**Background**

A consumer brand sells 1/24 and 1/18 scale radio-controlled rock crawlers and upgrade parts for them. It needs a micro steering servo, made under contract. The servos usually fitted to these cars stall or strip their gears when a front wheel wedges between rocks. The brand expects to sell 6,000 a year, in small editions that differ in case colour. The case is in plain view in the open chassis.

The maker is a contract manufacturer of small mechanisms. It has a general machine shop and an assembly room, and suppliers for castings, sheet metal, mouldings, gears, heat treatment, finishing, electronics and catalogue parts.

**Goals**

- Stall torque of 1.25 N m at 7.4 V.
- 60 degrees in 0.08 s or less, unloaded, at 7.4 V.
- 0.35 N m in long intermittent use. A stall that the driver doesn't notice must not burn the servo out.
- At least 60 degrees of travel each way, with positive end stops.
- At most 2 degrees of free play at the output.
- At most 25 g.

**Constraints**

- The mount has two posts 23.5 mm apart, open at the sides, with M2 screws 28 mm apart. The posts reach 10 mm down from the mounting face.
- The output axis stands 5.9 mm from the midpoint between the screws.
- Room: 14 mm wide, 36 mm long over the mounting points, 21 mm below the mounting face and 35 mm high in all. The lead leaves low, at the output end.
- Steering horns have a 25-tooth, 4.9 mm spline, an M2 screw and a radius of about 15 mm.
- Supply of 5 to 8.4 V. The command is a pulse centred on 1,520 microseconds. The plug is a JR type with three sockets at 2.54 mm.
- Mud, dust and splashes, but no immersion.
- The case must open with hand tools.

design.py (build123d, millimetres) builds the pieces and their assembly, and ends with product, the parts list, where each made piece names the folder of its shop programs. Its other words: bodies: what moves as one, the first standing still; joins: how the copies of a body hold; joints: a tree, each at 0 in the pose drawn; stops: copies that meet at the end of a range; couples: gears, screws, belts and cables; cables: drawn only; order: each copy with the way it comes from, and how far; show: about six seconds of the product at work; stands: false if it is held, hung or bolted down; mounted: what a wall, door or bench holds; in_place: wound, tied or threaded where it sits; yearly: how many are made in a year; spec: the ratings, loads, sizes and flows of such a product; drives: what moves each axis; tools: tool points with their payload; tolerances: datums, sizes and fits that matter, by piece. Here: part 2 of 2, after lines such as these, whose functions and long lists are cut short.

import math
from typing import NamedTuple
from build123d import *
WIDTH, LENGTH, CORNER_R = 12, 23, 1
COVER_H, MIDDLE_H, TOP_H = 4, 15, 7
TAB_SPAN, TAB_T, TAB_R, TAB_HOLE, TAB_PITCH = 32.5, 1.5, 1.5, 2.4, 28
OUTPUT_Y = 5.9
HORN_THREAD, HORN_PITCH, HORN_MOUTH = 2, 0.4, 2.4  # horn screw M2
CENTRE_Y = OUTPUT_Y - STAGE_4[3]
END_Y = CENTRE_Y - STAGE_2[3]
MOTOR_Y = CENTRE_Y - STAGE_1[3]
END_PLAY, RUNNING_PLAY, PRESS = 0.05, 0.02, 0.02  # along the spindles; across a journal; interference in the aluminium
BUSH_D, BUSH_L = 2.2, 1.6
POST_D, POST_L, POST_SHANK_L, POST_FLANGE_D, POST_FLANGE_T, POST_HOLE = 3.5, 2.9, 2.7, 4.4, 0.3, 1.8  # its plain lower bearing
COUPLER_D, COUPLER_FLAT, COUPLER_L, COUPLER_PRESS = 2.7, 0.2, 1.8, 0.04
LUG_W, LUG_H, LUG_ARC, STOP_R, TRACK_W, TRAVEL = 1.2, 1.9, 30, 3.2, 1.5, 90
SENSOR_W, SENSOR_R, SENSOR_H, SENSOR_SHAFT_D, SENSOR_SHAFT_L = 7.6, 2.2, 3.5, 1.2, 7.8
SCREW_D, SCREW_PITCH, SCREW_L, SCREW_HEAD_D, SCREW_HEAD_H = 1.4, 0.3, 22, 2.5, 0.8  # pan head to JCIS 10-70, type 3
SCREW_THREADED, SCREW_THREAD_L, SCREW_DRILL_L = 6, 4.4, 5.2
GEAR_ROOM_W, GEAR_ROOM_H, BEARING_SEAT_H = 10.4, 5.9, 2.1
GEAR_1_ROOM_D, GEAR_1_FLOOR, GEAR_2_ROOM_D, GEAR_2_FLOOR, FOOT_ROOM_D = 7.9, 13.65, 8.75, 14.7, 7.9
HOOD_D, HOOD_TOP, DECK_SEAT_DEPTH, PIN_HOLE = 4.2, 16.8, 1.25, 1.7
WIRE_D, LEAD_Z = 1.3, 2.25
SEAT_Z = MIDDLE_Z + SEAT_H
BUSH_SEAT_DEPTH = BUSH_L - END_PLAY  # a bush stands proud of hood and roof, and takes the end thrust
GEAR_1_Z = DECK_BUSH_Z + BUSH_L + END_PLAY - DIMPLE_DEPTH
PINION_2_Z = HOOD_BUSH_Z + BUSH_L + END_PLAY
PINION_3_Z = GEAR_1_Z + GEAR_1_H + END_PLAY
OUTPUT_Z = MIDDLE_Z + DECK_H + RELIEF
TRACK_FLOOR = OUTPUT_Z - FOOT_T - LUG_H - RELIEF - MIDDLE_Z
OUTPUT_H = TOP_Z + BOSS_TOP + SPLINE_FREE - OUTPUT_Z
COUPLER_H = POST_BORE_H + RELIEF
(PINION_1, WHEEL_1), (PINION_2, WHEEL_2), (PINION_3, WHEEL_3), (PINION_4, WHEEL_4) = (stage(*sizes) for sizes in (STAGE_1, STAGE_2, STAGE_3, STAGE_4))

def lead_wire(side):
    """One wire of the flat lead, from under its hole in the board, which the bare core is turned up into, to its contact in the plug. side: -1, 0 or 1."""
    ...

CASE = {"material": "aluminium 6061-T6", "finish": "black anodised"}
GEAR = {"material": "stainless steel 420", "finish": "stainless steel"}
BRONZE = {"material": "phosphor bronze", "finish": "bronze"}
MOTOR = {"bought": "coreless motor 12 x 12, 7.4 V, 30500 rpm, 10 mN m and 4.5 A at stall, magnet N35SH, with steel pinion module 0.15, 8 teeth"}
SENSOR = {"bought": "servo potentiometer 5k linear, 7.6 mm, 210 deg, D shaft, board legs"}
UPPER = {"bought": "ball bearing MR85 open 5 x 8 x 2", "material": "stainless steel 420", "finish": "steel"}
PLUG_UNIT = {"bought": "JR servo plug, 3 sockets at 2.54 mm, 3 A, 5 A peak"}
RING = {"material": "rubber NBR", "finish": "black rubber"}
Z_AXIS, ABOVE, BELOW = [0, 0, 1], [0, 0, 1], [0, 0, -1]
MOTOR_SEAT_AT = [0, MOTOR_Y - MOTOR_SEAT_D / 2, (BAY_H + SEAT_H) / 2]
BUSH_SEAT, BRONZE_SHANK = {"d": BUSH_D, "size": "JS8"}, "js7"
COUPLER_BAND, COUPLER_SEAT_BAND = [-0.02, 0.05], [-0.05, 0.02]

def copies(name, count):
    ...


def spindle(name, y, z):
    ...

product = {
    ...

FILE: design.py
    "pieces": {
        "Middle case": {"folder": "middle_case", **CASE},
        "Top case": {"folder": "top_case", **CASE},
        "Bottom cover": {"folder": "bottom_cover", **CASE},
        "First gear": {"folder": "gear_1", **GEAR},
        "Second gear": {"folder": "gear_2", **GEAR},
        "Second pinion": {"folder": "pinion_2", **GEAR},
        "Third gear": {"folder": "gear_3", **GEAR},
        "Third pinion": {"folder": "pinion_3", **GEAR},
        "Output gear": {"folder": "output_gear", **GEAR},
        "Output shaft": {"folder": "output_shaft", **GEAR},
        "Sensor coupler": {"folder": "sensor_coupler", "material": "acetal (POM)", "finish": "white plastic"},
        "Lower bearing": {"folder": "lower_bearing", **BRONZE},
        "Pin bush": {"folder": "pin_bush", **BRONZE},
        "Control board": {"folder": "control_board", "material": "FR4", "finish": "green"},
        "Insulating film": {"folder": "insulating_film", "material": "PET", "finish": "#c8861e plastic"},
        "Grommet": {"folder": "grommet", **RING},
        "Motor": {**MOTOR, "material": "steel, nickel plated", "finish": "nickel", "grams": 5},
        "Motor rotor": {**MOTOR, "material": "copper winding on a steel shaft", "finish": "copper", "grams": 1},
        "Motor pinion": {**MOTOR, "material": "hardened stainless steel", "finish": "stainless steel", "grams": 0.03},
        "Potentiometer": {**SENSOR, "material": "PBT-GF30", "finish": "green plastic", "grams": 0.35},
        "Potentiometer shaft": {**SENSOR, "material": "stainless steel", "finish": "steel", "grams": 0.1},
        "Upper bearing inner": {**UPPER, "grams": 0.1},
        "Upper bearing outer": {**UPPER, "grams": 0.2},
        "Centre pin": {"bought": "hardened ground pin 1.5 h6 x 10, 60 HRC", "material": "bearing steel 100Cr6", "finish": "steel", "grams": 0.14},
        "Case screw": {"bought": "pan head screw M1.4 x 22, cross recess, with thread-locking patch", "material": "stainless steel 304", "finish": "blackened steel", "grams": 0.28,
                       "threads": [{"male": True, "d": SCREW_D, "pitch": SCREW_PITCH, "from": [0, 0, SCREW_THREADED - SCREW_L], "to": [0, 0, -SCREW_L]}]},
        "Shaft ring": {"bought": "O-ring 4.8 x 0.5, NBR 70", **RING, "grams": 0.01},
        "Upper joint ring": {"bought": "O-ring 16.5 x 0.5, NBR 70", **RING, "grams": 0.01},
        "Lower joint ring": {"bought": "O-ring 16.5 x 0.5, NBR 70", **RING, "grams": 0.01},  # both joint rings are stretched by 3%
        "Screw ring": {"bought": "O-ring 1.3 x 0.3, NBR 70", **RING, "grams": 0.001},
        "Plug": {**PLUG_UNIT, "material": "PA6", "finish": "black plastic", "grams": 0.25},
        "Plug contact": {**PLUG_UNIT, "material": "phosphor bronze", "finish": "gold", "grams": 0.08},
        "Twist tie": {"bought": "twist tie 3.6 x 50, gold foil on wire", "material": "foil on steel wire", "finish": "gold", "grams": 0.08},
    },
    "bodies": {
        "case": ["Middle case-1"],
        "output": ["Output shaft-1", "Output gear-1", "Sensor coupler-1", "Upper bearing inner-1", "Potentiometer shaft-1"],
        "gear 3": ["Third pinion-1", "Third gear-1", "Centre pin-1"],
        "gear 2": ["Second pinion-1", "Second gear-1"],
        "gear 1": ["First gear-1"],
        "rotor": ["Motor rotor-1", "Motor pinion-1"],
    },
    "joins": [
        ["Motor-1", "Middle case-1", "glue"],
        ["Potentiometer-1", "Middle case-1", "glue"],
        ["Motor pinion-1", "Motor rotor-1", "press"],
        ["Second gear-1", "Second pinion-1", "press"],
        ["Third gear-1", "Third pinion-1", "press"],
        ["Centre pin-1", "Third pinion-1", "glue"],  # retaining compound, as on the output gear and the upper bearing's outer ring
        ["Output gear-1", "Output shaft-1", "glue"],
        ["Sensor coupler-1", "Output shaft-1", "press"],
        ["Potentiometer shaft-1", "Sensor coupler-1", "press"],
        *[[f"Pin bush-{k}", "Middle case-1", "press"] for k in (1, 3)],
        *[[f"Pin bush-{k}", "Top case-1", "press"] for k in (2, 4)],
        ["Lower bearing-1", "Middle case-1", "press"],
        ["Upper bearing inner-1", "Output shaft-1", "press"],  # a push fit by hand, which lets the shaft float
        ["Upper bearing outer-1", "Top case-1", "glue"],
        ["Control board-1", "Motor-1", "solder"],
        ["Control board-1", "Potentiometer-1", "solder"],
        ["Insulating film-1", "Bottom cover-1", "glue"],
        ["Grommet-1", "Bottom cover-1", "snap"],
    ],
    "joints": [
        {**spindle("output", OUTPUT_Y, OUTPUT_Z), "range": [-TRAVEL, TRAVEL]},
        spindle("gear 3", CENTRE_Y, PINION_3_Z),
        spindle("gear 2", END_Y, PINION_2_Z),
        spindle("gear 1", CENTRE_Y, GEAR_1_Z),
        spindle("rotor", MOTOR_Y, SEAT_Z),
    ],
    "stops": [{"joint": "output", "at": end, "between": ["Output shaft-1", "Middle case-1"]} for end in (-TRAVEL, TRAVEL)],
    "couples": [
        {"follows": "gear 3", "drive": "output", "ratio": -WHEEL_4.count / PINION_4.count, "between": ["Third pinion-1", "Output gear-1"]},
        {"follows": "gear 2", "drive": "gear 3", "ratio": -WHEEL_3.count / PINION_3.count, "between": ["Second pinion-1", "Third gear-1"]},
        {"follows": "gear 1", "drive": "gear 2", "ratio": -WHEEL_2.count / PINION_2.count, "between": ["First gear-1", "Second gear-1"]},
        {"follows": "rotor", "drive": "gear 1", "ratio": -WHEEL_1.count / PINION_1.count, "between": ["Motor pinion-1", "First gear-1"]},
    ],
    # At 7.4 V, behind bridge and lead: 4.1 A, 9.2 mN m x 206 x 0.67 = 1.27 N m at stall; 30500 rpm / 206 = 890 deg/s. No brake: the motor holds.
    # The controller limits the mean current to 4.3 A, which keeps the stall torque at 8.4 V to about 1.4 N m. The rated torque is an estimate, for intermittent duty.
    "drives": [{"joint": "output", "by": ["Motor-1", "Motor rotor-1"], "rated": 0.35, "peak": 1.25, "speed": 857, "brake": False}],
    "tools": [{"on": "Output shaft-1", "at": [0, OUTPUT_Y, OUTPUT_Z + OUTPUT_H], "payload_kg": 0.5}],
    # VBAT: 5 to 8.4 V from the vehicle's regulator, 4.7 A peak; middle wire of the lead to J1.2, back by J1.3.
    # +3V3: regulator U2 on the board, 10 mA, for the controller U1, the low sides' gates and the potentiometer.
    # Command pulse, 3 to 5 V: outer wire of the lead to J1.1, through R1 to U1.
    # Motor: bridge Q1 to Q4 (high sides 10 A, low sides 5 A), each with its own line from U1, and shunt R7; its two pins are soldered into the board at M1.
    # Potentiometer: its three legs are soldered into the board at RV1, the wiper to U1's converter.
    # There is no brake, fan or stop button: the servo stops when its supply is cut. After two seconds of stall U1 lowers the current to 1.2 A.
    # If the load lasts, U1 lowers it further, to hold its own temperature sensor at 75 C; that protects winding, potentiometer, coupler and rings.
    "cables": [{"d": WIRE_D, "finish": "black plastic", "through": lead_wire(side)} for side in (-1, 0, 1)],
    "order": [
        {"put": ["Middle case-1"]},
        {"put": ["Pin bush-1", "Pin bush-3", "Lower bearing-1"], "from": ABOVE, "travel": 8},
        {"group": "drive", "steps": [  # soldered on the bench, with the lead
            {"put": ["Control board-1"]},
            {"put": ["Motor-1", "Motor rotor-1", "Motor pinion-1"], "from": ABOVE, "travel": 4},
            {"put": ["Potentiometer-1", "Potentiometer shaft-1"], "from": ABOVE, "travel": 18},
        ]},
        {"put": ["@drive"], "from": BELOW, "travel": 24},  # the potentiometer's square pocket clocks motor and board before the bond sets
        {"put": ["Upper joint ring-1"], "from": ABOVE, "travel": 10},
        {"put": ["First gear-1"], "from": ABOVE, "travel": 10},
        {"group": "second", "steps": [{"put": ["Second gear-1"]}, {"put": ["Second pinion-1"], "from": ABOVE, "travel": 5}]},
        {"put": ["@second"], "from": ABOVE, "travel": 10},
        {"group": "third", "steps": [
            {"put": ["Third pinion-1"]},
            {"put": ["Third gear-1"], "from": ABOVE, "travel": 3},
            {"put": ["Centre pin-1"], "from": ABOVE, "travel": 10},
        ]},
        {"group": "shaft", "steps": [  # the third gear lies in the shaft's neck, so the two are lowered as a pair
            {"put": ["Output shaft-1"]},
            {"put": ["Sensor coupler-1"], "from": BELOW, "travel": 8},
            {"put": ["Output gear-1"], "from": ABOVE, "travel": 12},
            {"put": ["@third"], "from": [0, -1, 0], "travel": 5},
        ]},
        {"put": ["@shaft"], "from": ABOVE, "travel": 12},
        {"group": "top", "steps": [
            {"put": ["Top case-1"]},
            {"put": ["Pin bush-2", "Pin bush-4"], "from": BELOW, "travel": 9},
            {"put": ["Shaft ring-1"], "from": BELOW, "travel": 10},
            {"put": ["Upper bearing inner-1", "Upper bearing outer-1"], "from": BELOW, "travel": 9},
        ]},
        {"put": ["@top"], "from": ABOVE, "travel": 14},
        {"group": "cover", "steps": [
            {"put": ["Bottom cover-1"]},
            {"put": ["Insulating film-1"], "from": ABOVE, "travel": 6},
            {"put": ["Lower joint ring-1"], "from": ABOVE, "travel": 3},
            {"put": copies("Screw ring", 4), "from": BELOW, "travel": 3},
        ]},
        {"put": ["@cover"], "from": BELOW, "travel": 8},  # along the lead, which runs loose through the window
        {"put": copies("Case screw", 4), "from": BELOW, "travel": 25},
        {"put": ["Grommet-1"], "from": [0, 1, 0], "travel": 5},  # along the lead; once in the window it is squeezed, and clamps the lead
        {"put": ["Plug-1", *copies("Plug contact", 3)], "from": ABOVE, "travel": 15},
        {"put": ["Twist tie-1"], "in_place": "tied"},
    ],
    "show": [
        {"move": {"output": 60}, "seconds": 1},
        {"move": {"output": -60}, "seconds": 1.5},
        {"move": {"output": 85}, "seconds": 1.2},
        {"move": {"output": -85}, "seconds": 1.5},
        {"move": {"output": 0}, "seconds": 1},
    ],
    # The motor bore is cut from below and the centre pin's seat from above; the fine first mesh lies between the two.
    # The bands of bushes, post and coupler, and of their seats, keep these press fits tight at both limits.
    "tolerances": {
        "Middle case": {
            "general": "ISO 2768-mK",
            "datums": [[(WIDTH + GEAR_ROOM_W) / 4, 0, MIDDLE_H], MOTOR_SEAT_AT, [POST_D / 2, OUTPUT_Y, TRACK_FLOOR]],
            "features": [
                {"at": MOTOR_SEAT_AT, "size": "H7"},
                {"at": [0, CENTRE_Y, GEAR_1_FLOOR - DECK_SEAT_DEPTH / 2], **BUSH_SEAT, "position": 0.03},
                {"at": [0, END_Y, HOOD_TOP - BUSH_SEAT_DEPTH / 2], **BUSH_SEAT},
            ],
        },
        "Top case": {"features": [{"at": [0, y, GEAR_ROOM_H + BUSH_SEAT_DEPTH / 2], **BUSH_SEAT} for y in (CENTRE_Y, END_Y)]},
        "Pin bush": {"features": [{"at": [(BUSH_D + PRESS) / 2, 0, BUSH_L / 2], "size": BRONZE_SHANK}]},
        "Lower bearing": {"features": [{"at": [(POST_D + PRESS) / 2, 0, -POST_SHANK_L / 2], "size": BRONZE_SHANK}]},
        "Output shaft": {"features": [{"at": [0, -COUPLER_D / 2, COUPLER_H + COUPLER_L / 2], "size": COUPLER_SEAT_BAND}]},
        "Sensor coupler": {"features": [
            {"at": [0, -(COUPLER_D + COUPLER_PRESS) / 2, COUPLER_L / 2], "size": COUPLER_BAND},
            {"at": [0, -(SENSOR_SHAFT_D - COUPLER_PRESS) / 2, COUPLER_L / 2], "size": COUPLER_SEAT_BAND},
        ]},
    },
    "mounted": ["Top case-1"],
    "stands": False,
    "spec": {"grams": 20, "volts": 7.4, "loads": [{"joint": "output", "newton_metres": 1.25}], "mates": [["Output shaft-1", f"M{HORN_THREAD}"], ["Top case-1", f"holes {TAB_PITCH}"]]},
}
